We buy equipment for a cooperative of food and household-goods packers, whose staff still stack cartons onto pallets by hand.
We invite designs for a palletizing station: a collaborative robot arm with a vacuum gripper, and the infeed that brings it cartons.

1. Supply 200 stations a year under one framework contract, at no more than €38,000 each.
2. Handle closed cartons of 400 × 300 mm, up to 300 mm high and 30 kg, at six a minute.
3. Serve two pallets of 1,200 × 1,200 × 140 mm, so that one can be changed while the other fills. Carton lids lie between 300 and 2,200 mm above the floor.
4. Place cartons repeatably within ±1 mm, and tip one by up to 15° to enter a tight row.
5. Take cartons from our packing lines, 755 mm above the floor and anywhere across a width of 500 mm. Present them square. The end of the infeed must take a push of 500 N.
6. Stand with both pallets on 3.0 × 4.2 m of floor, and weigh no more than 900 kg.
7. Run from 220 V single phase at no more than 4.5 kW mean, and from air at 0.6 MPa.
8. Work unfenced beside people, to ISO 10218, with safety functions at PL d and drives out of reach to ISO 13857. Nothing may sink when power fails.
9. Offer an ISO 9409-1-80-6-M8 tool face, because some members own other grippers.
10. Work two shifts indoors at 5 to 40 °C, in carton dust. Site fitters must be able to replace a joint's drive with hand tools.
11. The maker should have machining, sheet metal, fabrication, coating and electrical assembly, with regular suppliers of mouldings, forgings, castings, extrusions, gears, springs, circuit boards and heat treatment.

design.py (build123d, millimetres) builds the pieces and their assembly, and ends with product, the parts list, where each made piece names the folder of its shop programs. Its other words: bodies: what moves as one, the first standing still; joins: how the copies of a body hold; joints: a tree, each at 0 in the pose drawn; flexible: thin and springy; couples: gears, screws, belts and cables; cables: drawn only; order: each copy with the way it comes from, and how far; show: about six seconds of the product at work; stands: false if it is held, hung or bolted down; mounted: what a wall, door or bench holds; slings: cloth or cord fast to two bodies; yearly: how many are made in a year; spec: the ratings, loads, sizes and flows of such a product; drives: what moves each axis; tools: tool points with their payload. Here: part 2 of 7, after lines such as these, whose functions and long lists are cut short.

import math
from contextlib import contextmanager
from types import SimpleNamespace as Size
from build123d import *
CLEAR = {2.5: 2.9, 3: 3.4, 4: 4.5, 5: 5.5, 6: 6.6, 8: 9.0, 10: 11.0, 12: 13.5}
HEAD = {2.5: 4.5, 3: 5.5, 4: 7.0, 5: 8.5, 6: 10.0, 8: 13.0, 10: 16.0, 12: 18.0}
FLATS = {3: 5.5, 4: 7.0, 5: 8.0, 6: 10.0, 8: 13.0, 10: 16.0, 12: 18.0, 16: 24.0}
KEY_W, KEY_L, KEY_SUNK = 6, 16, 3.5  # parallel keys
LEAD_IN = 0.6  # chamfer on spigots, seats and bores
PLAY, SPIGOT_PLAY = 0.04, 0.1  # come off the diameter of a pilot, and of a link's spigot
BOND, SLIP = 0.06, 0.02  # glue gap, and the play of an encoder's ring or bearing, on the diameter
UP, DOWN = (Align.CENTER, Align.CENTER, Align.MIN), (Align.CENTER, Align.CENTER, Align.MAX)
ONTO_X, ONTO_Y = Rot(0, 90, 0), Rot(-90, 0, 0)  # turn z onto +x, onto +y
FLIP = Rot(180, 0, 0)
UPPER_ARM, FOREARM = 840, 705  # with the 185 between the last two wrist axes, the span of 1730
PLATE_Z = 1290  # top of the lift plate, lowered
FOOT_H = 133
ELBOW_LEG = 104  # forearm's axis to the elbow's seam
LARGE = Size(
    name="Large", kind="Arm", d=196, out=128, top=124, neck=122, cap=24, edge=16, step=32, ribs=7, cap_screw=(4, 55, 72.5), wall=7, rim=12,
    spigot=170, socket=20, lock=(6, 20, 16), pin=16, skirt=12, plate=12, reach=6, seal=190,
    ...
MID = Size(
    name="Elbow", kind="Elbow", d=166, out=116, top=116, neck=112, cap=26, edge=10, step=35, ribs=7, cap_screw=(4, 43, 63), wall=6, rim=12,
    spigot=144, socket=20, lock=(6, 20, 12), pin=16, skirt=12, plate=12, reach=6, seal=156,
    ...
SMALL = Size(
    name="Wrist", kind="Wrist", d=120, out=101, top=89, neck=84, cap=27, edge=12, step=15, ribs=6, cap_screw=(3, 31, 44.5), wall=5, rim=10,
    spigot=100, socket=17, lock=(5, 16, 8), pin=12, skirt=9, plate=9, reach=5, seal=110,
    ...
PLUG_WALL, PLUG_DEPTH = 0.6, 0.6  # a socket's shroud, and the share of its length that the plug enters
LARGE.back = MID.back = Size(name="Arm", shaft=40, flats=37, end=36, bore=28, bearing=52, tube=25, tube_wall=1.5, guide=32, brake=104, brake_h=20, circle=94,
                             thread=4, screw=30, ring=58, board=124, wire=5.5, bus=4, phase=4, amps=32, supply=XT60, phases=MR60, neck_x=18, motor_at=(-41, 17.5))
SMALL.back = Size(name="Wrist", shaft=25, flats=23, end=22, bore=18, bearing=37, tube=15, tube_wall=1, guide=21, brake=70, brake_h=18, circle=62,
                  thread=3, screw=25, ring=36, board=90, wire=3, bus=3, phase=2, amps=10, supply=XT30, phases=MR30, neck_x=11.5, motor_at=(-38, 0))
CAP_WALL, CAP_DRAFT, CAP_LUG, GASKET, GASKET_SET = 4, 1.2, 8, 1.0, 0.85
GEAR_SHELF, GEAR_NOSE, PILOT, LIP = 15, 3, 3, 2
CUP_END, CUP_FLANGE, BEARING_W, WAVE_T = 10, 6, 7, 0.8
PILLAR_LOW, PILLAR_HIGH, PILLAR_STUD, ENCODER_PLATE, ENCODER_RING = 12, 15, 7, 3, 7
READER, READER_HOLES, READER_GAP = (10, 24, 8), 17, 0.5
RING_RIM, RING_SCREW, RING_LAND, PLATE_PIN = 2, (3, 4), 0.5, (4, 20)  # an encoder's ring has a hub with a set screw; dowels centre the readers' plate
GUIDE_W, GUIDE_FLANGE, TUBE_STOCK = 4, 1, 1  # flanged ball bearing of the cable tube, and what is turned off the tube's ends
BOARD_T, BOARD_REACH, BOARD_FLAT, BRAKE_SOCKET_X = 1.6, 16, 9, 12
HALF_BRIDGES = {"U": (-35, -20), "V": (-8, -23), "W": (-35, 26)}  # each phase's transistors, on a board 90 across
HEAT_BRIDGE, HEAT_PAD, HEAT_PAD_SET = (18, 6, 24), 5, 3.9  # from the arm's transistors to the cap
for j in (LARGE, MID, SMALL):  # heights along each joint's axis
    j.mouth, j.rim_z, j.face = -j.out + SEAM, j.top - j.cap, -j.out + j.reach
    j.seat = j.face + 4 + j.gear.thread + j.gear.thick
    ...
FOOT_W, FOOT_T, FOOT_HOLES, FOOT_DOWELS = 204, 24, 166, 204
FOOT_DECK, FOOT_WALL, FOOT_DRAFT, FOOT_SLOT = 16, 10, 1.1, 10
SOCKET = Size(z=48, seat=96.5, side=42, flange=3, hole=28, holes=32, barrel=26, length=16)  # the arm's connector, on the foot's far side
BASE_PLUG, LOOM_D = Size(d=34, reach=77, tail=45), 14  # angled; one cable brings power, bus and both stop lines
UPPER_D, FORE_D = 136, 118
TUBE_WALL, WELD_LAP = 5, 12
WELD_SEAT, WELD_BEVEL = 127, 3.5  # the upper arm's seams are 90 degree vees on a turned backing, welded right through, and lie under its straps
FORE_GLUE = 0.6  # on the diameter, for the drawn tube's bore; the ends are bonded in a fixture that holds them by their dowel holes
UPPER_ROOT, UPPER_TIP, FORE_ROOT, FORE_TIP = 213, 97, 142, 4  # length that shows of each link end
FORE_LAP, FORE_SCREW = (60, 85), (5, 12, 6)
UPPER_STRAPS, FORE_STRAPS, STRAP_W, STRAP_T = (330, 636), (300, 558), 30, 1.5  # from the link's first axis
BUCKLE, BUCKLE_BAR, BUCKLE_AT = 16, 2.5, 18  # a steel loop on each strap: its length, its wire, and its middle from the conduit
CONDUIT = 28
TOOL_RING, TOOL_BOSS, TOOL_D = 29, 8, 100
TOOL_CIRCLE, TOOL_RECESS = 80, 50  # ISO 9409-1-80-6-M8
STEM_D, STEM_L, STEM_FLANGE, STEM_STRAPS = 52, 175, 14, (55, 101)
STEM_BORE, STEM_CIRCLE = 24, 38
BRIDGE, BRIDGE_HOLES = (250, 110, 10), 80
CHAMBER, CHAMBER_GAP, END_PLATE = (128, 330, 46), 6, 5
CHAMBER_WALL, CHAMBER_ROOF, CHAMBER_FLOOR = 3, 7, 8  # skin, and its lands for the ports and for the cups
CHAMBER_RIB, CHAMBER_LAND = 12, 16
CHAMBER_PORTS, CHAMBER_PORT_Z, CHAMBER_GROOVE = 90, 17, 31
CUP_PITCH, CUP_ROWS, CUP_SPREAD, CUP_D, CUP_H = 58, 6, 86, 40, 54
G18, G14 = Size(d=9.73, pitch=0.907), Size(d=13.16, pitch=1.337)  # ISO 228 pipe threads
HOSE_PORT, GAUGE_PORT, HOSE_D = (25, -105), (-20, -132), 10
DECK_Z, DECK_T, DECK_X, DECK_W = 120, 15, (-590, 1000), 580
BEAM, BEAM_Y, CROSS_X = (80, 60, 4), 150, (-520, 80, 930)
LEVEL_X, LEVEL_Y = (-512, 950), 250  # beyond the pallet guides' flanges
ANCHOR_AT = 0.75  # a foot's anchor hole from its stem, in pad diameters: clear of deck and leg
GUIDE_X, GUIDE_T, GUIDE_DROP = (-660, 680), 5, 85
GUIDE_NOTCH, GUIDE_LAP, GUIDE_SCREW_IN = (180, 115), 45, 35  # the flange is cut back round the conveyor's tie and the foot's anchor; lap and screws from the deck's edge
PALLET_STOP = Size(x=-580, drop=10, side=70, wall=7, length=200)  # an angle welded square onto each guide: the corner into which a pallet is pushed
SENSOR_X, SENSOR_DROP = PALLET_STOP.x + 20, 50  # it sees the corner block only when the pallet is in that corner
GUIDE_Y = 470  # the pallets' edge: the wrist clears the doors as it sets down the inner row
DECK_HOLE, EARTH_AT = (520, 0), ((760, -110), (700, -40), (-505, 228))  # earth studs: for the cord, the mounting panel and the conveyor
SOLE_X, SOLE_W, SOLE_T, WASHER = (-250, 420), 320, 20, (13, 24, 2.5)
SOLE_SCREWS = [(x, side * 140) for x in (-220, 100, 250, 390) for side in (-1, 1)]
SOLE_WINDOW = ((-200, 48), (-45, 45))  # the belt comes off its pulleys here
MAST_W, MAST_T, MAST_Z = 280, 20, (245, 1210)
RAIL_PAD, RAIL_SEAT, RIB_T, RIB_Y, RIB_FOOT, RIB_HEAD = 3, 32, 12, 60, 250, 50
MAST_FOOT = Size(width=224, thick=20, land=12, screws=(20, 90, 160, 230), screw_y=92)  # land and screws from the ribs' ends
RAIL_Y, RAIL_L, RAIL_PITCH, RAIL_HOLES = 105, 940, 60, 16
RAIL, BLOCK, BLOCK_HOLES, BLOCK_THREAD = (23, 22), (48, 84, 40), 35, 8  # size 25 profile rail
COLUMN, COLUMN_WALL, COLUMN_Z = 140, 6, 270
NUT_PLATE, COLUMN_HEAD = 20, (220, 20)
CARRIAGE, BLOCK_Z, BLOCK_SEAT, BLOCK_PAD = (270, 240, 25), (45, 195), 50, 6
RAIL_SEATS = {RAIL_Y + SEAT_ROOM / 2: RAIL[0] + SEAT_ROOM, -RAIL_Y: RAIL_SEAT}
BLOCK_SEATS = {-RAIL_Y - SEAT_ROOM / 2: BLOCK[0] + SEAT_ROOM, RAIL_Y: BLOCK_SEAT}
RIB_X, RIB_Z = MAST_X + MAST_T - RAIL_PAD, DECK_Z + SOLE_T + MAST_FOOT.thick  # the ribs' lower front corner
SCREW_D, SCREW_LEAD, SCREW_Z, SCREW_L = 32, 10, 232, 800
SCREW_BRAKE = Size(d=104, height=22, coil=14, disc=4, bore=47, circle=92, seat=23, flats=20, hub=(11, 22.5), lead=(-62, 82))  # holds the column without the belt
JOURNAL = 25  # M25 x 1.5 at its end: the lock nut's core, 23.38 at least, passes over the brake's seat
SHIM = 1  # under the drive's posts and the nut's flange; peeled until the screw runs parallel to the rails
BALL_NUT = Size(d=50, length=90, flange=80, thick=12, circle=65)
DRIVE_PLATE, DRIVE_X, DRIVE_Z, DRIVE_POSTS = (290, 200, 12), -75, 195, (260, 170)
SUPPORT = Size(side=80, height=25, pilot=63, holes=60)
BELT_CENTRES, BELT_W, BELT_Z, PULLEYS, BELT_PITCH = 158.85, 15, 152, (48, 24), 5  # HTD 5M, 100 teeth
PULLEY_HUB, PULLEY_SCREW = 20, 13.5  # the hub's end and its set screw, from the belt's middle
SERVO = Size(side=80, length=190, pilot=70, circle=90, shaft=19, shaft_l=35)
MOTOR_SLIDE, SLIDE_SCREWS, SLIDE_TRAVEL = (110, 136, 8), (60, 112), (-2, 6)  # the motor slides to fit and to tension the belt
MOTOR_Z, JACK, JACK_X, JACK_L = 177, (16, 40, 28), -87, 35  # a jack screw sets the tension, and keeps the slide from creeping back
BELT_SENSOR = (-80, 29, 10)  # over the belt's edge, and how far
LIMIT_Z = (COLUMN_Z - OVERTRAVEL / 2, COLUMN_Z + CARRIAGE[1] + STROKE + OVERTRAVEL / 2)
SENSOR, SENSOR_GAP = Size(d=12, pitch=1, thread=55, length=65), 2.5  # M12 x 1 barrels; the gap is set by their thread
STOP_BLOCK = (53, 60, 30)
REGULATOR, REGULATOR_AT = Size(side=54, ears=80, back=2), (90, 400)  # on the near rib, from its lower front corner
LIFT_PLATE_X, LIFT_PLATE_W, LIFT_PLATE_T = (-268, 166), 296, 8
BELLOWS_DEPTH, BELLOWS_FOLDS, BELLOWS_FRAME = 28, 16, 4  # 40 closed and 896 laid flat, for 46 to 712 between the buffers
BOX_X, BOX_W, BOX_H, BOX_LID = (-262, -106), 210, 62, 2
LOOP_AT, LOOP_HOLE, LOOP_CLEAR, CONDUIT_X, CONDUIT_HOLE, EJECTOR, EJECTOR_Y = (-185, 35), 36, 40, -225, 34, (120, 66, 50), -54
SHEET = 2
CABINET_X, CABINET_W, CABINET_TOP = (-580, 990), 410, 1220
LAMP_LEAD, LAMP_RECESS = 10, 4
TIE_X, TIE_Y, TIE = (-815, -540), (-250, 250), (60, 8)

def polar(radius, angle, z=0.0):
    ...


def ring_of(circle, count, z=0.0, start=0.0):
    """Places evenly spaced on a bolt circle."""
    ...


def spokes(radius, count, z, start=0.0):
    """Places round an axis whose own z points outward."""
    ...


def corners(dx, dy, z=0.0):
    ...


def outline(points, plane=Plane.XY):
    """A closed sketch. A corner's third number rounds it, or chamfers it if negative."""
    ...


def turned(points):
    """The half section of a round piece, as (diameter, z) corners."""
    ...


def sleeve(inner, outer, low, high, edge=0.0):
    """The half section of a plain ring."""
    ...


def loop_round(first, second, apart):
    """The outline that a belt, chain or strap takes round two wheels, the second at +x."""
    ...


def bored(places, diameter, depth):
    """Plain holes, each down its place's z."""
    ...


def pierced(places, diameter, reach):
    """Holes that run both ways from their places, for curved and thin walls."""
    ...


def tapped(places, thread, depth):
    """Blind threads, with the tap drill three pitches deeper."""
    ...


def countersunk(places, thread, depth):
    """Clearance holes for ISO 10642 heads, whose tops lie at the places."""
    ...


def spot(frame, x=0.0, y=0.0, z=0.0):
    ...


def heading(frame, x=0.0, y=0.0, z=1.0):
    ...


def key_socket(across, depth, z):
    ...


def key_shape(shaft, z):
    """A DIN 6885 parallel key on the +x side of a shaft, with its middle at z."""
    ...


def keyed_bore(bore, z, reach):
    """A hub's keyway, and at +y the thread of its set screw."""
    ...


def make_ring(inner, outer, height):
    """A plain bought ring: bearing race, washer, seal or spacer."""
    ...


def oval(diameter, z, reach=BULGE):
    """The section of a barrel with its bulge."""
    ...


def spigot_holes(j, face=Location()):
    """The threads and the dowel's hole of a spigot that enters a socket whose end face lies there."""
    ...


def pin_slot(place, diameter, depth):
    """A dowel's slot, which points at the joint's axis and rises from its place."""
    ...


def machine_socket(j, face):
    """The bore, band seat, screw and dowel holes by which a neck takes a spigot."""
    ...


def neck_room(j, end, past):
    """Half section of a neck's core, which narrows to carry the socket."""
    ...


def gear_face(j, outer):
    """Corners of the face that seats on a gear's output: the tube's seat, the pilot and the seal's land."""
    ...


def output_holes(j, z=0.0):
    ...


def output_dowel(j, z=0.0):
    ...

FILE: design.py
def make_bearing_inner_ring(b):
    """With its row of balls, drawn as a ridge that runs in the outer ring."""
    race, balls = b.shaft + 4, b.bearing - 3
    with BuildPart() as ring:
        revolve(turned([(b.shaft, 0, -0.3), (race, 0), (race, 2), (balls, 2), (balls, BEARING_W - 2), (race, BEARING_W - 2), (race, BEARING_W), (b.shaft, BEARING_W, -0.3)]), Axis.Z)
    return ring.part


def make_bearing_outer_ring(b):
    with BuildPart() as ring:
        add(make_ring(b.shaft + 4.2, b.bearing, BEARING_W))
        revolve(sleeve(b.shaft, b.bearing - 2.96, 1.98, BEARING_W - 1.98), Axis.Z, mode=Mode.SUBTRACT)
    return ring.part


def make_tube_bearing(b):
    """The flanged outer ring of the thin ball bearing that holds the cable tube on the axis."""
    bore, track = b.tube + 2.7, b.guide - 1.96
    with BuildPart() as ring:
        revolve(turned([(bore, 0), (b.guide, 0, -0.2), (b.guide, GUIDE_W - GUIDE_FLANGE), (b.guide + 2, GUIDE_W - GUIDE_FLANGE), (b.guide + 2, GUIDE_W), (bore, GUIDE_W),
                        (bore, GUIDE_W - 0.98), (track, GUIDE_W - 0.98), (track, 0.98), (bore, 0.98)]), Axis.Z)
    return ring.part


def make_tube_bearing_inner_ring(b):
    race, balls = b.tube + 2.5, b.guide - 2
    with BuildPart() as ring:
        revolve(turned([(b.tube, 0, -0.2), (race, 0), (race, 1), (balls, 1), (balls, GUIDE_W - 1), (race, GUIDE_W - 1), (race, GUIDE_W), (b.tube, GUIDE_W, -0.2)]), Axis.Z)
    return ring.part


def ring_screw(bore):
    return Pos(0, bore / 2 + RING_SCREW[1], (RING_RIM + ENCODER_RING) / 2) * ONTO_Y


def make_encoder_ring(b, bore, land=False):
    """A magnetised rim on a hub. land: it stands on the inner ring of the tube's bearing."""
    hub = bore + 2 * RING_SCREW[1]
    foot = [(bore, -RING_LAND), (bore + 2.4, -RING_LAND), (bore + 2.4, 0)] if land else [(bore, 0)]
    with BuildPart() as ring:
        revolve(turned([*foot, (b.ring, 0), (b.ring, RING_RIM), (hub, RING_RIM), (hub, ENCODER_RING, -0.3), (bore, ENCODER_RING, -0.3)]), Axis.Z)
        bored([ring_screw(bore)], RING_SCREW[0], RING_SCREW[1] + 1)
    return ring.part


def plate_pins(b, z=0.0):
    return ring_of(b.circle, 2, z, 30)


def make_brake_body(b):
    """Spring-applied brake: flange, armature and coil body in one, joined by a ring round the disc."""
    with BuildPart() as body:
        revolve(turned([(b.shaft + 7, 0), (b.brake - PLAY, 0, -0.3), (b.brake - PLAY, b.brake_h, -LEAD_IN), (b.shaft + 7, b.brake_h), (b.shaft + 7, 7), (b.circle - 9, 7), (b.circle - 9, 3), (b.shaft + 7, 3)]), Axis.Z)
        revolve(sleeve(b.brake - 2, b.brake, 3, 7), Axis.Z, mode=Mode.SUBTRACT)
        bored(ring_of(b.circle, 3, b.brake_h), CLEAR[b.thread], b.brake_h)
        bored(ring_of(b.circle, 3, b.brake_h, 60), b.thread, PILLAR_STUD + 1)
        bored(plate_pins(b, b.brake_h), PLATE_PIN[0], PLATE_PIN[1] - PILLAR_LOW - ENCODER_PLATE)
    return body.part


def make_brake_disc(b):
    with BuildPart() as disc:
        revolve(turned([(0, 3.05), (b.circle - 11, 3.05), (b.circle - 11, 6.95), (b.shaft + 6, 6.95), (b.shaft + 6, 13), (0, 13)]), Axis.Z)
        with BuildSketch():
            Circle(b.shaft / 2 - 0.07)
            Rectangle(b.shaft, b.flats + 0.06, mode=Mode.INTERSECT)
        extrude(amount=b.brake_h, mode=Mode.SUBTRACT)
    return disc.part


def reader_place(b, angle):
    return Rot(0, 0, angle) * Pos(b.ring / 2 + READER_GAP + READER[0] / 2, 0, 0)


def reader_holes(z):
    return [Pos(0, side * READER_HOLES / 2, z) for side in (-1, 1)]


def make_encoder_reader():
    with BuildPart() as reader:
        Box(*READER, align=UP)
        bored(reader_holes(READER[2]), CLEAR[2.5], READER[2])
    return reader.part


def make_encoder_plate(b, stock=0.0):
    """stock: left in the bearing's seat for the mill, which also cuts the second dowel's slot."""
    with BuildPart() as plate:
        revolve(sleeve(b.guide - 2 * stock, b.brake + 2, 0, ENCODER_PLATE), Axis.Z)
        pierced(plate_pins(b)[:1], PLATE_PIN[0], ENCODER_PLATE)
        if not stock:
            pin_slot(plate_pins(b)[1], PLATE_PIN[0], ENCODER_PLATE)
        pierced(ring_of(b.circle, 3, 0, 60), CLEAR[b.thread], ENCODER_PLATE)
        pierced([reader_place(b, angle) * hole for angle in (120, 240) for hole in reader_holes(0)], 2.5, ENCODER_PLATE)
    return plate.part


def make_drive_board(b):
    with BuildPart() as board:
        extrude(oval(b.board, 0, BOARD_REACH), BOARD_T)
        with Locations((b.board / 2 - BOARD_FLAT + 20, 0, 0)):  # the harness passes here
            Box(40, b.board, 10, mode=Mode.SUBTRACT)
        pierced([Pos()], b.tube - 1, 5)
        pierced(ring_of(b.circle, 3, 0, 60), b.thread + 0.3, 5)
        for socket in board_sockets(b).values():
            pierced([socket.place * pin for pin in socket_pins(socket.kind)], socket.kind.hole, 5)
    return board.part


def socket_pins(c):
    return [Pos(0, (k - (c.poles - 1) / 2) * c.pitch) for k in range(c.poles)]


def mating_plane(c, along=0.0):
    """Square to the way in which a plug goes in. A connector's origin lies on the board, amid its pins; a level one opens toward +x."""
    return Plane((0, 0, 0 if c.upright else c.thick / 2), x_dir=(0, 1, 0), z_dir=(0, 0, 1) if c.upright else (1, 0, 0)).offset(along)


def plug_nose(c):
    """Two cut corners key it."""
    wide, high = c.width / 2 - PLUG_WALL, c.thick / 2 - PLUG_WALL
    return outline([(-wide, -high), (wide, -high, -high / 2), (wide, high, -high / 2), (-wide, high)], mating_plane(c, c.length))


def make_board_socket(c):
    """Without its contacts and anchors"""
    with BuildPart() as socket:
        extrude(window(span(c.width), span(c.thick), 0.3, mating_plane(c)), c.length)
        with Locations(*socket_pins(c)):
            Cylinder(c.hole / 2 - 0.1, 2 * (BOARD_T + 0.7))
        extrude(plug_nose(c), -PLUG_DEPTH * c.length, mode=Mode.SUBTRACT)
    return socket.part


def make_board_plug(c):
    with BuildPart() as plug:
        extrude(window(span(c.width - 0.2), span(c.thick - 0.2), 0.3, mating_plane(c, c.length)), c.out)
        extrude(plug_nose(c), -PLUG_DEPTH * c.length)
    return plug.part


def half_bridges(b):
    return {phase: (x * b.board / 90, y * b.board / 90) for phase, (x, y) in HALF_BRIDGES.items()}


def make_heat_bridge(height=HEAT_BRIDGE[2]):
    with BuildPart() as bridge:
        Box(*HEAT_BRIDGE[:2], height, align=UP)
    return bridge.part


# ---------------------------------------------------------------- foot, links and tool flange


def foot_skin(stock=0.0):
    j, lean = LARGE, math.tan(math.radians(FOOT_DRAFT))
    top = FOOT_H + j.reach + LIP
    with BuildPart() as skin:
        with BuildSketch(Plane.XY.offset(-stock)):
            RectangleRounded(FOOT_W + 2 * lean * stock, FOOT_W + 2 * lean * stock, 8)
        extrude(amount=FOOT_T + stock, taper=FOOT_DRAFT)
        revolve(turned([(0, FOOT_T), (j.d + 2 * lean * (FOOT_H - FOOT_T), FOOT_T), (j.d - 2 * lean * stock, FOOT_H + stock), (j.spigot + 3 * stock, FOOT_H + stock),
                        (j.spigot + 2 * stock, top + stock), (0, top + stock)]), Axis.Z)
    return skin.part


def foot_hollow(stock=0.0):
    lean, under, inside = math.tan(math.radians(FOOT_DRAFT)), FOOT_H + LARGE.reach - FOOT_DECK, LARGE.d - 2 * FOOT_WALL
    with BuildPart() as hollow:
        revolve(turned([(0, -stock), (inside + 4 * lean * stock, -stock), (inside - 4 * lean * under, under, 8), (0, under)]), Axis.Z)
    return hollow.part


def foot_dowels(z):
    return [Pos(polar(FOOT_DOWELS / 2, angle, z)) for angle in (25, 205)]


def socket_seat():
    return Pos(0, SOCKET.seat, SOCKET.z) * ONTO_Y


def socket_holes(z=0.0):
    return corners(SOCKET.holes, SOCKET.holes, z)


def make_base_socket():
    s = SOCKET
    with BuildPart() as socket:
        add(flat_plate(span(s.side), span(s.side), s.flange, 3, [(socket_holes(), CLEAR[4])]))
        revolve(turned([(0, -s.length), (s.hole - 0.4, -s.length, -LEAD_IN), (s.hole - 0.4, s.flange), (s.barrel, s.flange), (s.barrel, s.length, -LEAD_IN), (0, s.length)]), Axis.Z)
    return socket.part


def make_base_plug():
    """Keyed, and held by its coupling ring; the cable leaves along -x."""
    p, s = BASE_PLUG, SOCKET
    with BuildPart() as plug:
        revolve(turned([(s.barrel, s.flange + 3), (p.d, s.flange + 3, -1), (p.d, 30, -1), (p.d - 4, 30), (p.d - 4, p.reach + p.d / 2, 6), (0, p.reach + p.d / 2), (0, s.length), (s.barrel, s.length)]), Axis.Z)
        with Locations(Pos(0, 0, p.reach) * Rot(0, -90, 0)):
            Cylinder(LOOM_D / 2 + 4, p.tail, align=UP)
    return plug.part


def make_foot():
    j, face = LARGE, FOOT_H + LARGE.reach
    with BuildPart() as foot:
        add(foot_skin())
        add(foot_hollow(), mode=Mode.SUBTRACT)
        revolve(turned([(0, face - FOOT_DECK - 1), (j.back.tube - 3, face - FOOT_DECK - 1), *[(p[0], face + p[1], *p[2:]) for p in gear_face(j, j.spigot - SPIGOT_PLAY)],
                        (j.spigot - SPIGOT_PLAY, FOOT_H), (j.d, FOOT_H), (j.d, face + 9), (0, face + 9)]), Axis.Z, mode=Mode.SUBTRACT)
        bored(output_holes(j, face), CLEAR[j.gear.out_thread], FOOT_DECK + 1)
        bored([Pos(0, 0, face - j.plate) * place for place in output_holes(j)], HEAD[j.gear.out_thread] + 2, FOOT_DECK)
        bored([output_dowel(j, face)], j.gear.dowel, FOOT_DECK + 1)
        bored(corners(FOOT_HOLES, FOOT_HOLES, FOOT_T), CLEAR[12], FOOT_T)
        bored([foot_dowels(0)[0] * FLIP], 8, 12)
        pin_slot(foot_dowels(0)[1], 8, FOOT_SLOT)
        with Locations(socket_seat()):
            Box(j.d, SOCKET.side + 2, FOOT_WALL, align=UP, mode=Mode.SUBTRACT)
        bored([socket_seat()], SOCKET.hole, FOOT_WALL + 4)
        bored([socket_seat() * hole for hole in socket_holes()], 4, FOOT_WALL + 4)
    return foot.part


def elbow_solid(leg_section, ball):
    """Two legs that meet in a mitre, rounded outside by a ball."""
    with BuildPart() as elbow:
        for end, turn, keep in ((ELBOW_LEG, Rot(), Keep.TOP), (MID.neck, ONTO_X, Keep.BOTTOM)):
            with BuildPart(mode=Mode.PRIVATE) as leg:
                revolve(turn * leg_section(end), Axis((0, 0, 0), heading(turn)))
                split(bisect_by=Plane((0, 0, 0), z_dir=(-1, 0, 1)), keep=keep)
            add(leg.part)
        with BuildSketch() as half:
            Circle(ball / 2)
            split(bisect_by=Plane.YZ, keep=Keep.BOTTOM)
        revolve(half.sketch, Axis((0, 0, 0), (0, -1, 0)), 90)
    return elbow.part


def elbow_skin(stock=0.0):
    return elbow_solid(lambda end: turned([(0, 0), (MID.neck_d, 0), (MID.neck_d, end + stock), (0, end + stock)]), MID.neck_d)


def elbow_room(past=1.0):
    return elbow_solid(lambda end: neck_room(MID, end, past), MID.neck_d - 2 * MID.wall)


def make_forearm_elbow():
    with BuildPart() as elbow:
        add(elbow_skin())
        add(elbow_room(), mode=Mode.SUBTRACT)
        machine_socket(MID, Pos(0, 0, ELBOW_LEG))
        machine_socket(MID, Pos(MID.neck, 0, 0) * ONTO_X)
    return elbow.part


def fore_screws(z):
    return spokes(FORE_D / 2 - 0.3, FORE_SCREW[2], z, 30)


def link_end(j, tube, length, lap, flare, bore, welded=False):
    """A spigot for a neck, flaring from a link's tube. The neck's end face is z = 0."""
    pilot, skirt = WELD_SEAT - 2 * BOND if welded else tube - 2 * TUBE_WALL - FORE_GLUE, j.spigot - 2 * j.skirt
    rim = [(j.neck_d, 0.2), (j.neck_d, 7, 2), (tube, 10, flare)] if flare else [(tube, 0.2)]
    seam = (tube, length, -WELD_BEVEL) if welded else (tube, length)
    inside = [(bore, length + lap), (bore, -2), (skirt, -2)] if bore < skirt else [(bore, length + lap), (bore, length + 6), (skirt, length + 3)] if bore > skirt else [(bore, length + lap)]
    with BuildPart() as end:
        revolve(turned([(skirt, -j.socket), (j.spigot - SPIGOT_PLAY, -j.socket, -LEAD_IN), (j.spigot - SPIGOT_PLAY, 0.2), *rim, seam, (pilot, length), (pilot, length + lap, -1), *inside]), Axis.Z)
        spigot_holes(j)
    return end.part


def make_upper_arm_root():
    return link_end(LARGE, UPPER_D, UPPER_ROOT, WELD_LAP, 22, UPPER_D - 16, True)


def make_upper_arm_tip():
    return link_end(MID, UPPER_D, UPPER_TIP, WELD_LAP, 12, UPPER_D - 16, True)


def make_forearm_root():
    with BuildPart() as root:
        add(link_end(MID, FORE_D, FORE_ROOT, FORE_LAP[0], 15, FORE_D - 24))
        pierced([place * Pos(0, 0, -8) for place in fore_screws(FORE_STRAPS[0] - MID.neck)], FORE_SCREW[0], 6)
    return root.part


def make_forearm_tip():
    with BuildPart() as tip:
        add(link_end(SMALL, FORE_D, FORE_TIP, FORE_LAP[1], 0, FORE_D - 24))
        pierced([place * Pos(0, 0, -8) for place in fore_screws(FOREARM - SMALL.neck - FORE_STRAPS[1])], FORE_SCREW[0], 6)
    return tip.part


def make_upper_arm_tube():
    length, bore, seat = UPPER_ARM - LARGE.neck - UPPER_ROOT - UPPER_TIP - MID.neck, UPPER_D - 2 * TUBE_WALL, WELD_LAP + 2
    with BuildPart() as tube:
        revolve(turned([(WELD_SEAT, 0), (UPPER_D, 0, -WELD_BEVEL), (UPPER_D, length, -WELD_BEVEL), (WELD_SEAT, length), (WELD_SEAT, length - seat), (bore, length - seat - 2),
                        (bore, seat + 2), (WELD_SEAT, seat)]), Axis.Z)
    return tube.part


def make_forearm_tube():
    start = MID.neck + FORE_ROOT
    with BuildPart() as tube:
        revolve(sleeve(FORE_D - 2 * TUBE_WALL, FORE_D, 0, FOREARM - SMALL.neck - FORE_TIP - start), Axis.Z)
        countersunk([place for at in FORE_STRAPS for place in fore_screws(at - start)], FORE_SCREW[0], TUBE_WALL + 1)  # under the straps
    return tube.part


def make_strap(tube):
    """Hook-and-loop strap round a tube and the conduit beside it, at +x."""
    with BuildPart() as strap:
        for grown, mode in ((STRAP_T, Mode.ADD), (0, Mode.SUBTRACT)):
            extrude(loop_round(tube / 2 + grown, CONDUIT / 2 + 0.5 + grown, (tube + CONDUIT) / 2 + 0.5), STRAP_W / 2, both=True, mode=mode)
    return strap.part


def buckle_place(tube):
    """On the inner face of a strap's straight run at +y, near the conduit; z points outward, x along the run."""
    small, apart = CONDUIT / 2 + 0.5, (tube + CONDUIT) / 2 + 0.5
    turn = math.degrees(math.acos((tube / 2 - small) / apart))
    return Pos(apart, 0) * Rot(0, 0, turn - 90) * Pos(-BUCKLE_AT, small) * ONTO_Y


def make_buckle():
    """Its sides show beside the strap, which covers its two bars."""
    with BuildPart() as buckle:
        extrude(window(span(BUCKLE), span(STRAP_W + 2 * BUCKLE_BAR + 0.4), BUCKLE_BAR), BUCKLE_BAR, both=True)
        Box(BUCKLE - 2 * BUCKLE_BAR, STRAP_W + 0.4, 3 * BUCKLE_BAR, mode=Mode.SUBTRACT)
        Box(2 * BUCKLE, STRAP_W + 0.4, 2 * BUCKLE_BAR, align=UP, mode=Mode.SUBTRACT)
    return buckle.part


def make_tool_flange():
    """Seats on the last gear at z = 0; its face is ISO 9409-1-80-6-M8."""
    j = SMALL
    ring, face, bore = -j.reach - TOOL_RING, -j.reach - TOOL_RING - TOOL_BOSS, j.back.tube - 2 * j.back.tube_wall
    with BuildPart() as flange:
        revolve(turned([*gear_face(j, j.spigot - SPIGOT_PLAY), (j.spigot - SPIGOT_PLAY, -j.reach), (j.d, -j.reach, -LEAD_IN), (j.d, ring, 2), (TOOL_D, ring), (TOOL_D, face, -LEAD_IN),
                        (TOOL_RECESS, face, -LEAD_IN), (TOOL_RECESS, face + 6), (bore, face + 6)]), Axis.Z)
        bored(output_holes(j), CLEAR[j.gear.out_thread], -face)
        bored(output_holes(j, -j.plate), HEAD[j.gear.out_thread] + 1, -face)
        bored([output_dowel(j)], j.gear.dowel, 2 * j.gear.dowel)
        tapped([place * FLIP for place in ring_of(TOOL_CIRCLE, 6, face, 15)], 8, 16)
        bored([Pos(polar(TOOL_CIRCLE / 2, 45, face)) * FLIP], 8, 10)
    return flange.part


# ---------------------------------------------------------------- gripper


def make_stem():
    """Its flange seats on the tool flange at z = 0."""
    with BuildPart() as stem:
        revolve(turned([(STEM_BORE, 4), (TOOL_RECESS - PLAY, 4, -LEAD_IN), (TOOL_RECESS - PLAY, 0), (TOOL_D - 2, 0, -LEAD_IN), (TOOL_D - 2, -STEM_FLANGE, -LEAD_IN),
                        (STEM_D, -STEM_FLANGE, 2), (STEM_D, -STEM_L, -LEAD_IN), (STEM_BORE, -STEM_L)]), Axis.Z)
        bored(ring_of(TOOL_CIRCLE, 6, 0, 15), CLEAR[8], STEM_FLANGE)
        bored(ring_of(TOOL_CIRCLE, 6, -5.5, 15), HEAD[8] + 1.5, STEM_FLANGE)
        pin_slot(Pos(polar(TOOL_CIRCLE / 2, 45, -STEM_FLANGE)), 8, STEM_FLANGE)
        tapped([place * FLIP for place in ring_of(STEM_CIRCLE, 6, -STEM_L)], 6, 17)
    return stem.part


def chamber_places():
    return [Pos(side * (CHAMBER[0] + CHAMBER_GAP) / 2, 0, 0) for side in (-1, 1)]


def make_bridge():
    with BuildPart() as bridge:
        with BuildSketch():
            RectangleRounded(*BRIDGE[:2], 8)
        extrude(amount=BRIDGE[2])
        countersunk([place * FLIP for place in ring_of(STEM_CIRCLE, 6, 0.2)], 6, BRIDGE[2])
        pierced([side * hole for side in chamber_places() for hole in corners(CHAMBER_PORTS, BRIDGE_HOLES)], CLEAR[6], BRIDGE[2])
    return bridge.part


def cup_places():
    return [Pos(x, (k - (count - 1) / 2) * CUP_PITCH, -CHAMBER[2]) for x, count in ((-CUP_SPREAD / 2, CUP_ROWS), (0, CUP_ROWS - 1), (CUP_SPREAD / 2, CUP_ROWS)) for k in range(count)]


def end_holes():
    """On an end plate that lies flat, its upper edge on y = 0."""
    return [Pos(side * CHAMBER_PORTS / 2, -CHAMBER_PORT_Z) for side in (-1, 1)]


def chamber_hollow():
    """The room in the extrusion, with a land for each row of cups and for the ports, and a rib under the roof for each row of screws."""
    side, floor, land, rib_end = CHAMBER[0] / 2 - CHAMBER_WALL, CHAMBER_WALL - CHAMBER[2], CHAMBER_FLOOR - CHAMBER[2], -CHAMBER_PORT_Z - CHAMBER_RIB / 2
    near, far = (CUP_SPREAD - CHAMBER_LAND) / 2, (CUP_SPREAD + CHAMBER_LAND) / 2
    inner, outer, ports = (CHAMBER_PORTS - CHAMBER_RIB) / 2, (CHAMBER_PORTS + CHAMBER_RIB) / 2, abs(GAUGE_PORT[0]) - CHAMBER_LAND / 2
    half = [(CHAMBER_LAND / 2, land), (CHAMBER_LAND / 2, floor), (near, floor), (near, land), (far, land), (far, floor), (side, floor), (side, -CHAMBER_WALL),
            (outer, -CHAMBER_WALL), (outer, rib_end), (inner, rib_end), (inner, -CHAMBER_ROOF), (ports, -CHAMBER_ROOF), (ports, -CHAMBER_WALL)]
    return half + [(-x, z) for x, z in reversed(half)]


def chamber_outline():
    wide, high = CHAMBER[0] / 2, CHAMBER[2]
    half = [(wide, -high), (wide, -CHAMBER_GROOVE - 2), (wide - 1, -CHAMBER_GROOVE - 2), (wide - 1, -CHAMBER_GROOVE), (wide, -CHAMBER_GROOVE), (wide, 0)]
    return half + [(-x, z) for x, z in reversed(half)]


def chamber_ends():
    return [Rot(0, 0, turn) * Pos(0, -CHAMBER[1] / 2, 0) * Rot(90, 0, 0) for turn in (0, 180)]


def make_chamber():
    """Its roof is z = 0."""
    with BuildPart() as chamber:
        extrude(outline(chamber_outline(), Plane.XZ), CHAMBER[1] / 2, both=True)
        extrude(outline(chamber_hollow(), Plane.XZ), CHAMBER[1] / 2, both=True, mode=Mode.SUBTRACT)
        bored([place * FLIP for place in cup_places()], G18.d, CHAMBER_FLOOR)
        bored([Pos(HOSE_PORT)], G14.d, CHAMBER_ROOF)
        bored([Pos(GAUGE_PORT)], G18.d, CHAMBER_ROOF)
        tapped(corners(CHAMBER_PORTS, BRIDGE_HOLES), 6, 12)
        tapped([end * hole for end in chamber_ends() for hole in end_holes()], 5, 13)
    return chamber.part


def make_end_plate():
    with BuildPart() as plate:
        with BuildSketch():
            RectangleRounded(CHAMBER[0], CHAMBER[2], 1.5, align=(Align.CENTER, Align.MAX))
        extrude(amount=END_PLATE)
        countersunk([Pos(0, 0, END_PLATE - 0.1) * hole for hole in end_holes()], 5, END_PLATE)
    return plate.part


def make_end_gasket():
    with BuildPart() as gasket:
        with BuildSketch():
            RectangleRounded(CHAMBER[0], CHAMBER[2], 1.5, align=(Align.CENTER, Align.MAX))
        extrude(amount=GASKET)
        pierced(end_holes(), CLEAR[5], 2)
    return gasket.part


def pipe_nipple(thread, across, height, bore):
    """A male pipe thread below z = 0 with its hexagon above."""
    with BuildPart() as nipple:
        with BuildSketch():
            RegularPolygon(across / 2, 6, major_radius=False)
        extrude(amount=height)
        Cylinder(thread.d / 2, 7, align=DOWN)
        if bore:
            pierced([Pos()], bore, 20)
    return nipple.part


def make_cup_fitting():
    with BuildPart() as fitting:
        add(pipe_nipple(G18, 14, 6, 4))
        revolve(sleeve(4, 8, 6, 16), Axis.Z)
    return fitting.part


def make_suction_cup():
    """Bellows cup of two and a half folds, lip upward."""
    folds, fold, waist = (25, 39), CUP_D - 3, 19
    outside = [corner for z in folds for corner in ((fold, z - 1), (fold, z + 1), (waist, z + 7))]
    inside = [corner for z in reversed(folds) for corner in ((waist - 5, z + 7), (fold - 7, z))]
    with BuildPart() as cup:
        revolve(turned([(15, 6), (15, 14), *outside, (CUP_D, CUP_H), (CUP_D - 4, CUP_H), *inside, (11, 17), (8, 17), (8, 6)]), Axis.Z)
    return cup.part


def make_hose_elbow():
    """Push-in elbow, G1/4 to a hose that leaves along +x."""
    with BuildPart() as elbow:
        add(pipe_nipple(G14, 17, 8, 0))
        Cylinder(8, 31, align=UP)
        with Locations(Pos(-10, 0, 22) * ONTO_X):
            Cylinder(8.5, 38, align=UP)
        bored([Pos(28, 0, 22) * ONTO_X], HOSE_D, 33)
        bored([Pos(0, 0, 22)], 8, 30)
    return elbow.part


def make_vacuum_gauge():
    with BuildPart() as gauge:
        add(pipe_nipple(G18, 14, 12, 0))
        revolve(turned([(0, 12), (44, 12, 2), (44, 35), (40, 35), (40, 33), (0, 33)]), Axis.Z)
        bored([Pos(0, 0, 8)], 3, 15)
    return gauge.part


def make_port_plug():
    with BuildPart() as plug:
        Cylinder(G18.d / 2, 7, align=DOWN)
        Cylinder(7, 3, align=UP)
        key_socket(5, 5, 3)
    return plug.part


# ---------------------------------------------------------------- sheet, plate and tube


def folded(path, thickness, plane, radius=None):
    """The section of a bent sheet: path is its outer face, the metal lies to the left, the inner radius is one thickness unless given."""
    points, radius = [Vector(*p) for p in path], radius or thickness
    ways = [(b - a).normalized() for a, b in zip(points, points[1:])]
    left = [Vector(-way.Y, way.X) * thickness for way in ways]
    outer, inner = [tuple(points[0])[:2]], [tuple(points[0] + left[0])[:2]]
    for k, point in enumerate(points[1:-1]):
        shift = (left[k] + left[k + 1]) / (1 + ways[k].dot(ways[k + 1]))
        outer.append((point.X, point.Y, radius + thickness))
        inner.append((point.X + shift.X, point.Y + shift.Y, radius))
    return outline([*outer, tuple(points[-1])[:2], tuple(points[-1] + left[-1])[:2], *reversed(inner)], plane)


def window(x, y, radius, plane=Plane.XY):
    """A rounded rectangle between two spans."""
    with BuildSketch(plane) as sketch:
        with Locations((sum(x) / 2, sum(y) / 2)):
            RectangleRounded(x[1] - x[0], y[1] - y[0], radius)
    return sketch.sketch


def span(width):
    return (-width / 2, width / 2)


def box_tube(width, height, wall, length):
    with BuildPart() as tube:
        extrude(window(span(width), span(height), 2 * wall), length)
        extrude(window(span(width - 2 * wall), span(height - 2 * wall), wall), length, mode=Mode.SUBTRACT)
    return tube.part


def flat_plate(x, y, thickness, radius=3, holes=()):
    """A laser-cut plate on z = 0; holes are (places, diameter)."""
    with BuildPart() as plate:
        extrude(window(x, y, radius), thickness)
        for places, diameter in holes:
            pierced(places, diameter, thickness)
    return plate.part


# ---------------------------------------------------------------- base


def level_places():
    return [Pos(x, side * LEVEL_Y) * Rot(0, 0, 90 * side) for x in LEVEL_X for side in (-1, 1)]


def sides():
    """The station's near and far side."""
    return [Location(), Pos(sum(GUIDE_X), 0) * Rot(0, 0, 180)]


def guide_screws():
    first, last = GUIDE_X[0] + GUIDE_NOTCH[0] + 40, GUIDE_X[1] - GUIDE_NOTCH[0] - 40
    return [Pos(first + k * (last - first) / 3, GUIDE_SCREW_IN - DECK_W / 2) for k in range(4)]


def make_deck():
    return flat_plate(DECK_X, span(DECK_W), DECK_T, 20, [
        (level_places(), 16), ([Pos(p) for p in SOLE_SCREWS], 12), ([side * hole for side in sides() for hole in guide_screws()], 5),
        (cabinet_screws() + panel_feet(), 6), ([Pos(TIE_X[1] - 20, y) for y in TIE_Y], 8), ([Pos(DECK_HOLE)], 40)])


def make_long_beam():
    return box_tube(BEAM[1], BEAM[0], BEAM[2], DECK_X[1] - DECK_X[0] - 40)


def make_cross_beam():
    return box_tube(BEAM[0], BEAM[1], BEAM[2], 2 * BEAM_Y - BEAM[0])


def make_levelling_foot(thread, pad, height):
    """Its stem has spanner flats and turns in the pad, whose lug at +x takes the anchor; it stands on z = 0."""
    with BuildPart() as foot:
        extrude(loop_round(pad / 2, pad / 5, ANCHOR_AT * pad), 8)
        revolve(turned([(0, 8), (0.45 * pad, 8), (2 * thread, 20), (thread, 20), (thread, height, -1), (0, height)]), Axis.Z)
        with BuildSketch(Plane.XY.offset(20)):
            RegularPolygon(FLATS[thread] / 2, 6, major_radius=False)
        extrude(amount=10)
        pierced([Pos(ANCHOR_AT * pad, 0)], CLEAR[thread - 4], 8)
    return foot.part


def pallet_sensors():
    """In the near guide, and in the far one, which is the same piece turned round."""
    return [Pos(x, -GUIDE_Y, -SENSOR_DROP) * Rot(90, 0, 0) for x in (SENSOR_X, sum(GUIDE_X) - SENSOR_X)]

def make_pallet_guide():
    edge, (along, deep) = GUIDE_LAP - DECK_W / 2, GUIDE_NOTCH
    with BuildPart() as guide:
        extrude(folded([(edge, GUIDE_T), (-GUIDE_Y, GUIDE_T), (-GUIDE_Y, -GUIDE_DROP)], GUIDE_T, Plane.YZ.offset(GUIDE_X[0])), GUIDE_X[1] - GUIDE_X[0], dir=(1, 0, 0))
        for end in GUIDE_X:
            extrude(window((end - along, end + along), (edge - deep, edge + deep), 4 * GUIDE_T), GUIDE_T, mode=Mode.SUBTRACT)
        countersunk([Pos(0, 0, GUIDE_T - 0.1) * hole for hole in guide_screws()], 5, GUIDE_T)
        pierced(pallet_sensors(), SENSOR.d, GUIDE_T + 1)
    return guide.part


def make_pallet_stop():
    side, wall = PALLET_STOP.side, PALLET_STOP.wall
    with BuildPart() as stop:
        extrude(outline([(0, 0), (side, 0), (side, wall), (wall, wall), (wall, side), (0, side)], Plane.XY), PALLET_STOP.length)
    return stop.part


def make_sensor():
    """A threaded barrel that senses at z = 0; its lead leaves at the other end."""
    with BuildPart() as sensor:
        Cylinder(SENSOR.d / 2, SENSOR.thread, align=DOWN)
        Cylinder(SENSOR.d / 2 - 1, SENSOR.length, align=DOWN)
    return sensor.part


# ---------------------------------------------------------------- lift


def drive_posts():
    return [Pos(DRIVE_X, 0) * place for place in corners(*DRIVE_POSTS)]


def mast_screws(z=0.0):
    return [Pos(RIB_X + x, side * MAST_FOOT.screw_y, z) for x in MAST_FOOT.screws for side in (-1, 1)]


def make_mast_foot():
    f = MAST_FOOT
    return flat_plate((RIB_X - f.land, RIB_X + RIB_FOOT + f.land), span(f.width), f.thick, 10, [(mast_screws(), CLEAR[12])])


def make_sole_plate():
    with BuildPart() as plate:
        add(flat_plate(SOLE_X, span(SOLE_W), SOLE_T, 10, [([Pos(p) for p in SOLE_SCREWS], CLEAR[12]), (drive_posts(), 8), (mast_screws(), 12)]))
        extrude(window(*SOLE_WINDOW, 20), SOLE_T, mode=Mode.SUBTRACT)
    return plate.part


def rail_holes():
    return [Pos(0, (k - (RAIL_HOLES - 1) / 2) * RAIL_PITCH) for k in range(RAIL_HOLES)]


def limit_places():
    return [Pos(0, z - sum(MAST_Z) / 2) for z in LIMIT_Z]


def stop_holes():
    return [Pos(side * 20, (MAST_Z[1] - MAST_Z[0] - STOP_BLOCK[2]) / 2) for side in (-1, 1)]


def make_mast_plate():
    """Its rail seats are z = 0, milled after welding; y is up."""
    length = MAST_Z[1] - MAST_Z[0]
    with BuildPart() as plate:
        extrude(window(span(MAST_W), span(length), 3, Plane.XY.offset(RAIL_PAD)), -MAST_T)
        for x, width in RAIL_SEATS.items():
            with Locations((x, 0, 0)):
                Box(width, length, RAIL_PAD, align=UP, mode=Mode.SUBTRACT)
        pierced([Pos(side * RAIL_Y, 0) * hole for side in (-1, 1) for hole in rail_holes()], 6, MAST_T)
        pierced(limit_places(), SENSOR.d, MAST_T)
        pierced(stop_holes(), CLEAR[8], MAST_T)
    return plate.part


def regulator_holes():
    return [Pos(x, 0) for x in span(REGULATOR.ears)]


def make_mast_rib():
    height = MAST_Z[1] - 30 - RIB_Z
    with BuildPart() as rib:
        extrude(outline([(0, 0), (RIB_FOOT, 0), (RIB_FOOT, 60, 10), (RIB_HEAD, height, 10), (0, height)]), RIB_T)
        pierced([Pos(REGULATOR_AT) * hole for hole in regulator_holes()], 5, RIB_T)
    return rib.part


def rail_section(play=0.0):
    wide, high = RAIL[0] / 2 + play, RAIL[1] + play
    half = [(wide, 0), (wide, 6), (wide - 3.2, 9), (wide - 3.2, 13), (wide, 16), (wide, high - 2), (wide - 2, high)]
    return outline(half + [(-x, z) for x, z in reversed(half)], Plane.XZ)


def make_rail():
    with BuildPart() as rail:
        extrude(rail_section(), RAIL_L / 2, both=True)
        bored([Pos(0, 0, RAIL[1]) * hole for hole in rail_holes()], 7, RAIL[1])
        bored([Pos(0, 0, RAIL[1]) * hole for hole in rail_holes()], 11, 9)
    return rail.part


def make_rail_block():
    with BuildPart() as block:
        with Locations((0, 0, 5.5)):
            Box(BLOCK[0], 58, BLOCK[2] - 5.5, align=UP)
            Box(BLOCK[0] - 1, BLOCK[1], BLOCK[2] - 6.5, align=UP)  # end caps
        extrude(rail_section(0.03), BLOCK[1], both=True, mode=Mode.SUBTRACT)
        bored(corners(BLOCK_HOLES, BLOCK_HOLES, BLOCK[2]), 6, BLOCK_THREAD)
    return block.part


def clamp_holes():
    """Two long screws pass through the carriage plate and both walls of the column, and hold the weldment on the mill."""
    return [Pos(0, y) for y in BLOCK_Z]


def make_column():
    with BuildPart() as column:
        add(box_tube(COLUMN, COLUMN, COLUMN_WALL, PLATE_Z - LIFT_PLATE_T - COLUMN_HEAD[1] - COLUMN_Z - NUT_PLATE))
        pierced([Pos(0, 0, hole.position.Y - NUT_PLATE) * ONTO_X for hole in clamp_holes()], CLEAR[10], COLUMN)
    return column.part


def make_nut_plate():
    return flat_plate(span(COLUMN), span(COLUMN), NUT_PLATE, 12, [([Pos()], BALL_NUT.d + 1), (ring_of(BALL_NUT.circle, 6), 8)])


def plate_screws():
    return corners(100, 100)


def make_column_head():
    width, thickness = COLUMN_HEAD
    return flat_plate(span(width), span(width), thickness, 12, [([Pos()], 60), (corners(FOOT_HOLES, FOOT_HOLES), 12), (plate_screws(), 8)])


def block_places():
    return [Pos(side * RAIL_Y, y) for side in (-1, 1) for y in BLOCK_Z]


def make_carriage_plate():
    """Its two seats for the blocks are milled after welding."""
    width, height, thickness = CARRIAGE
    with BuildPart() as plate:
        add(flat_plate(span(width), (0, height), thickness, 5, [([block * hole for block in block_places() for hole in corners(BLOCK_HOLES, BLOCK_HOLES)], CLEAR[6]), (clamp_holes(), CLEAR[8])]))
        for x, seat in BLOCK_SEATS.items():
            with Locations((x, height / 2, thickness)):
                Box(seat, height, BLOCK_PAD, align=DOWN, mode=Mode.SUBTRACT)
    return plate.part


def buffer_places():
    return [Pos(0, side * 56) for side in (-1, 1)]


def jack_holes(z=0.0):
    return [Pos(0, y, z) for y in span(JACK[1] - 16)]


def jack_axis(x):
    """Level with the middle of the motor's slide, in the block's own frame."""
    return Pos(x, 0, MOTOR_Z - MOTOR_SLIDE[2] / 2 - DRIVE_Z) * ONTO_X


def make_jack_block():
    """Hangs under the drive plate at z = 0."""
    with BuildPart() as block:
        Box(*JACK, align=DOWN)
        tapped(jack_holes(), 6, 10)
        pierced([jack_axis(0)], 6, JACK[0])
    return block.part


def make_drive_plate():
    motor, thickness = Pos(sum(SLIDE_TRAVEL) / 2 - BELT_CENTRES, 0), DRIVE_PLATE[2]
    travel = SLIDE_TRAVEL[1] - SLIDE_TRAVEL[0]
    with BuildPart() as plate:
        add(flat_plate([DRIVE_X + v for v in span(DRIVE_PLATE[0])], span(DRIVE_PLATE[1]), thickness, 8, [
            ([Pos()], SUPPORT.pilot + 0.5), (corners(SUPPORT.holes, SUPPORT.holes), 8), (drive_posts(), CLEAR[8]), (buffer_places(), 6),
            (ring_of(SCREW_BRAKE.circle, 3), 5), ([Pos(SCREW_BRAKE.lead)], LAMP_LEAD), ([Pos(JACK_X, 0) * hole for hole in jack_holes()], CLEAR[6]), ([Pos(BELT_SENSOR[:2])], SENSOR.d)]))
        with BuildSketch():
            with Locations(motor):
                RectangleRounded(SERVO.side + 2 + travel, SERVO.side + 2, 3)
                with Locations(*corners(*SLIDE_SCREWS)):
                    SlotCenterToCenter(travel, CLEAR[8])
        extrude(amount=thickness, mode=Mode.SUBTRACT)
        tapped([half * hole for half in belt_guards() for hole in belt_guard_holes()], 5, 10)
    return plate.part


def belt_guards():
    return [Pos(DRIVE_X, 0) * Rot(0, 0, turn) for turn in (0, 180)]


def belt_guard_holes(out=0.0):
    return [Pos(x, -DRIVE_PLATE[1] / 2 - out, DRIVE_PLATE[2] / 2) * Rot(90, 0, 0) for x in span(DRIVE_PLATE[0] - 100)]


def make_belt_guard():
    """One of two halves that close the gap between the sole plate and the drive plate, whose underside is z = 0."""
    x, y, low = DRIVE_PLATE[0] / 2 + SHEET + 1, DRIVE_PLATE[1] / 2 + SHEET, DECK_Z + SOLE_T + 3 - DRIVE_Z
    with BuildPart() as guard:
        extrude(folded([(-x, -1), (-x, -y), (x, -y), (x, -1)], SHEET, Plane.XY.offset(low)), DRIVE_PLATE[2] + 2 - low, dir=(0, 0, 1))
        pierced(belt_guard_holes(), CLEAR[5], SHEET + 1)
    return guard.part


def servo_holes(z=0.0):
    return ring_of(SERVO.circle, 4, z, 45)


def make_motor_slide():
    """Hangs on four posts under the drive plate, through whose window the motor stands on it."""
    length, width, thickness = MOTOR_SLIDE
    return flat_plate(span(length), span(width), thickness, 6, [([Pos()], SERVO.pilot + 0.4), (servo_holes(), 6), (corners(*SLIDE_SCREWS), 8)])


def make_spacer(bore, outer, length):
    with BuildPart() as spacer:
        revolve(sleeve(bore, outer, 0, length), Axis.Z)
    return spacer.part


def make_drive_post():
    return make_spacer(10, 20, DRIVE_Z - DECK_Z - SOLE_T - SHIM)


def make_slide_post():
    return make_spacer(10, 20, DRIVE_Z - MOTOR_Z)


def make_stop_block():
    """Seats on the mast at x = 0, and reaches over the carriage."""
    length, width, height = STOP_BLOCK
    with BuildPart() as block:
        Box(length, width, height, align=(Align.MAX, Align.CENTER, Align.CENTER))
        tapped([Pos(0, side * 20, 0) * ONTO_X for side in (-1, 1)], 8, 14)
        pierced([Pos(8 - length, 0)], 6, height)
    return block.part


def make_buffer(diameter, height):
    with BuildPart() as buffer:
        revolve(turned([(0, -10), (6, -10), (6, 0), (diameter, 0), (diameter, height, 3), (0, height)]), Axis.Z)
    return buffer.part


def make_ball_screw():
    """Its shoulder on the fixed bearing is z = 0; under the lock nut are the flats for the brake, and the pulley's seat."""
    brake, pulley, end = DRIVE_Z - SCREW_BRAKE.hub[0] - SCREW_Z, BELT_Z + PULLEY_HUB - SCREW_Z, BELT_Z - 10 - SCREW_Z
    with BuildPart() as screw:
        revolve(turned([(0, end), (20, end, -1), (20, pulley), (SCREW_BRAKE.seat, pulley, -0.3), (SCREW_BRAKE.seat, brake), (JOURNAL, brake, -0.8), (JOURNAL, 0),
                        (SCREW_D, 0), (SCREW_D, SCREW_L, -2), (0, SCREW_L)]), Axis.Z)
        with Locations(*[(0, side * (SCREW_BRAKE.flats / 2 + 5), pulley) for side in (-1, 1)]):
            Box(SCREW_D, 10, brake - pulley, align=UP, mode=Mode.SUBTRACT)
        extrude(key_shape(20, BELT_Z - SCREW_Z), KEY_W, mode=Mode.SUBTRACT)
    return screw.part


def make_screw_brake_body():
    """Spring-applied; its coil seats on z = 0, round the screw's lock nut."""
    s = SCREW_BRAKE
    with BuildPart() as body:
        revolve(sleeve(s.bore, s.d, 0, s.height, LEAD_IN), Axis.Z)
        revolve(sleeve(s.bore, s.circle - 9, s.coil, s.coil + s.disc), Axis.Z, mode=Mode.SUBTRACT)
        bored(ring_of(s.circle, 3, s.height), CLEAR[5], s.height)
    return body.part


def make_screw_brake_disc():
    s = SCREW_BRAKE
    with BuildPart() as disc:
        revolve(sleeve(0, s.seat + 12, *s.hub), Axis.Z)
        revolve(sleeve(0, s.circle - 11, s.coil + 0.05, s.coil + s.disc - 0.05), Axis.Z)
        with BuildSketch():
            Circle(s.seat / 2 + 0.02)
            Rectangle(s.d, s.flats + 0.06, mode=Mode.INTERSECT)
        extrude(amount=s.hub[1], mode=Mode.SUBTRACT)
    return disc.part


def make_ball_nut():
    n = BALL_NUT
    with BuildPart() as nut:
        revolve(turned([(SCREW_D + 0.1, -n.thick), (n.flange, -n.thick), (n.flange, 0), (n.d, 0), (n.d, n.length - n.thick, -1), (SCREW_D + 0.1, n.length - n.thick)]), Axis.Z)
        bored(ring_of(n.circle, 6), CLEAR[8], n.thick)
    return nut.part


def make_support_housing():
    """Fixed end of the screw: a flanged housing with a pair of angular contact bearings."""
    with BuildPart() as housing:
        extrude(window(span(SUPPORT.side), span(SUPPORT.side), 8), SUPPORT.height)
        Cylinder(SUPPORT.pilot / 2, 11, align=DOWN)
        revolve(turned([(0, -11), (34.2, -11), (34.2, -5), (40.2, -5), (40.2, 20), (34.2, 20), (34.2, SUPPORT.height), (0, SUPPORT.height)]), Axis.Z, mode=Mode.SUBTRACT)
        bored(corners(SUPPORT.holes, SUPPORT.holes, SUPPORT.height), CLEAR[8], SUPPORT.height)
        bored(corners(SUPPORT.holes, SUPPORT.holes, SUPPORT.height), HEAD[8] + 1, 15)
    return housing.part


def make_support_race():
    with BuildPart() as race:
        revolve(turned([(JOURNAL, -11.5), (34, -11.5), (34, -4.97), (40, -4.97), (40, 19.97), (34, 19.97), (34, SUPPORT.height), (JOURNAL, SUPPORT.height)]), Axis.Z)
    return race.part


def make_lock_nut():
    with BuildPart() as nut:
        extrude(window(span(35), span(35), 6), 11)
        pierced([Pos()], JOURNAL, 11)
    return nut.part


def pulley_radius(teeth):
    return teeth * BELT_PITCH / math.pi / 2 - 0.57


def make_pulley(teeth, bore):
    """Flanged toothed pulley with a keyway, and a set screw in its hub; the belt's middle is z = 0."""
    tip, wide = pulley_radius(teeth), BELT_W / 2 + 1
    with BuildPart() as pulley:
        revolve(turned([(bore, -wide - 1.5), (2 * tip + 6, -wide - 1.5), (2 * tip + 6, -wide), (2 * tip, -wide), (2 * tip, wide), (2 * tip + 6, wide), (2 * tip + 6, wide + 1.5),
                        (bore + 16, wide + 1.5), (bore + 16, PULLEY_HUB), (bore, PULLEY_HUB)]), Axis.Z)
        with PolarLocations(tip - 0.5, teeth):
            Cylinder(1.5, 2 * wide, mode=Mode.SUBTRACT)
        keyed_bore(bore, PULLEY_SCREW, bore / 2 + 9)
    return pulley.part


def make_lift_belt():
    big, small = (pulley_radius(teeth) for teeth in PULLEYS)
    with BuildPart() as belt:
        extrude(loop_round(big + 1.7, small + 1.7, BELT_CENTRES), BELT_W / 2, both=True)
        extrude(loop_round(big, small, BELT_CENTRES), BELT_W / 2, both=True, mode=Mode.SUBTRACT)
    return belt.part


def make_servo_case():
    with BuildPart() as case:
        extrude(window(span(SERVO.side), span(SERVO.side), 4), 10)
        extrude(outline([(x * SERVO.side / 2, y * SERVO.side / 2, -25) for x, y in ((1, 1), (-1, 1), (-1, -1), (1, -1))]), SERVO.length)
        Cylinder(SERVO.pilot / 2, 3, align=DOWN)
        with Locations((-SERVO.side / 2 - 8, 0, SERVO.length - 45)):  # plugs of motor, brake and encoder
            Box(16, 30, 60)
        bored(servo_holes(10), CLEAR[6], 10)
        revolve(turned([(0, -3), (SERVO.shaft + 0.1, -3), (SERVO.shaft + 0.1, 20), (44.2, 20), (44.2, 100), (0, 100)]), Axis.Z, mode=Mode.SUBTRACT)
    return case.part


def make_servo_shaft():
    with BuildPart() as shaft:
        revolve(turned([(0, -SERVO.shaft_l), (SERVO.shaft, -SERVO.shaft_l, -1), (SERVO.shaft, 20.03), (44, 20.03), (44, 99.97), (0, 99.97)]), Axis.Z)
        extrude(key_shape(SERVO.shaft, BELT_Z - MOTOR_Z), KEY_W, mode=Mode.SUBTRACT)
    return shaft.part


def make_air_regulator():
    """Filter regulator on its bracket, which lies on z = 0; y is up, and the ports lie along x."""
    side, ears, back = REGULATOR.side, REGULATOR.ears, REGULATOR.back
    upright = Pos(0, 0, back + side / 2) * ONTO_Y
    with BuildPart() as regulator:
        add(flat_plate(span(ears + 14), span(30), back, 3, [(regulator_holes(), CLEAR[5])]))
        extrude(window(span(side), span(side), 4, Plane.XY.offset(back)), side)
        revolve(upright * turned([(0, -125), (10, -125), (10, -110), (46, -110, 16), (46, 0), (38, 0), (38, 85, 4), (0, 85)]), Axis(spot(upright), heading(upright)))  # drain, bowl and knob
        Cylinder(20, back + side + 18, align=UP)  # gauge
    return regulator.part


# ---------------------------------------------------------------- lift plate, bellows and junction box


def bellows_screws():
    (left, right), side = [x + way * 12 for x, way in zip(LIFT_PLATE_X, (1, -1))], LIFT_PLATE_W / 2 - 12
    return [Pos(left + k * (right - left) / 3, y) for k in range(4) for y in (-side, side)]


def ejector_screws():
    return [Pos(sum(BOX_X) / 2 + dx, EJECTOR_Y + y) for y in span(36) for dx in (-40, 40)]


def make_lift_plate():
    with BuildPart() as plate:
        add(flat_plate(LIFT_PLATE_X, span(LIFT_PLATE_W), LIFT_PLATE_T, 3, [(corners(FOOT_HOLES, FOOT_HOLES), CLEAR[12]), (foot_dowels(0), 8), ([Pos(LOOP_AT)], LOOP_HOLE), (ejector_screws(), CLEAR[5])]))
        countersunk([Pos(0, 0, LIFT_PLATE_T - 0.2) * hole for hole in plate_screws()], 8, LIFT_PLATE_T)
        countersunk([Pos(0, 0, LIFT_PLATE_T - 0.1) * hole for hole in bellows_screws()], 4, LIFT_PLATE_T)
    return plate.part


def bellows_window(inset, radius=2):
    return window((LIFT_PLATE_X[0] + inset, LIFT_PLATE_X[1] - inset), span(LIFT_PLATE_W - 2 * inset), radius)


def make_upper_bellows_frame():
    with BuildPart() as frame:
        extrude(bellows_window(2), BELLOWS_FRAME)
        extrude(bellows_window(BELLOWS_DEPTH + 6), BELLOWS_FRAME, mode=Mode.SUBTRACT)
        pierced(bellows_screws(), 4, BELLOWS_FRAME)
    return frame.part


def make_lower_bellows_frame():
    with BuildPart() as frame:
        add(make_upper_bellows_frame())
        countersunk([Pos(0, 0, BELLOWS_FRAME) * hole for hole in bellows_screws()], 4, BELLOWS_FRAME)
    return frame.part


def make_bellows():
    height = PLATE_Z - LIFT_PLATE_T - CABINET_TOP - 2 * BELLOWS_FRAME
    with BuildPart() as bellows:
        for inward, mode in ((0, Mode.ADD), (6, Mode.SUBTRACT)):
            with BuildPart(mode=mode):
                for k in range(2 * BELLOWS_FOLDS + 1):
                    inset = inward + (0 if k % 2 else BELLOWS_DEPTH)
                    with BuildSketch(Plane.XY.offset(k * height / (2 * BELLOWS_FOLDS))):
                        with Locations((sum(LIFT_PLATE_X) / 2, 0)):
                            Rectangle(LIFT_PLATE_X[1] - LIFT_PLATE_X[0] - 2 * inset, LIFT_PLATE_W - 2 * inset)
                loft(ruled=True)
    return bellows.part
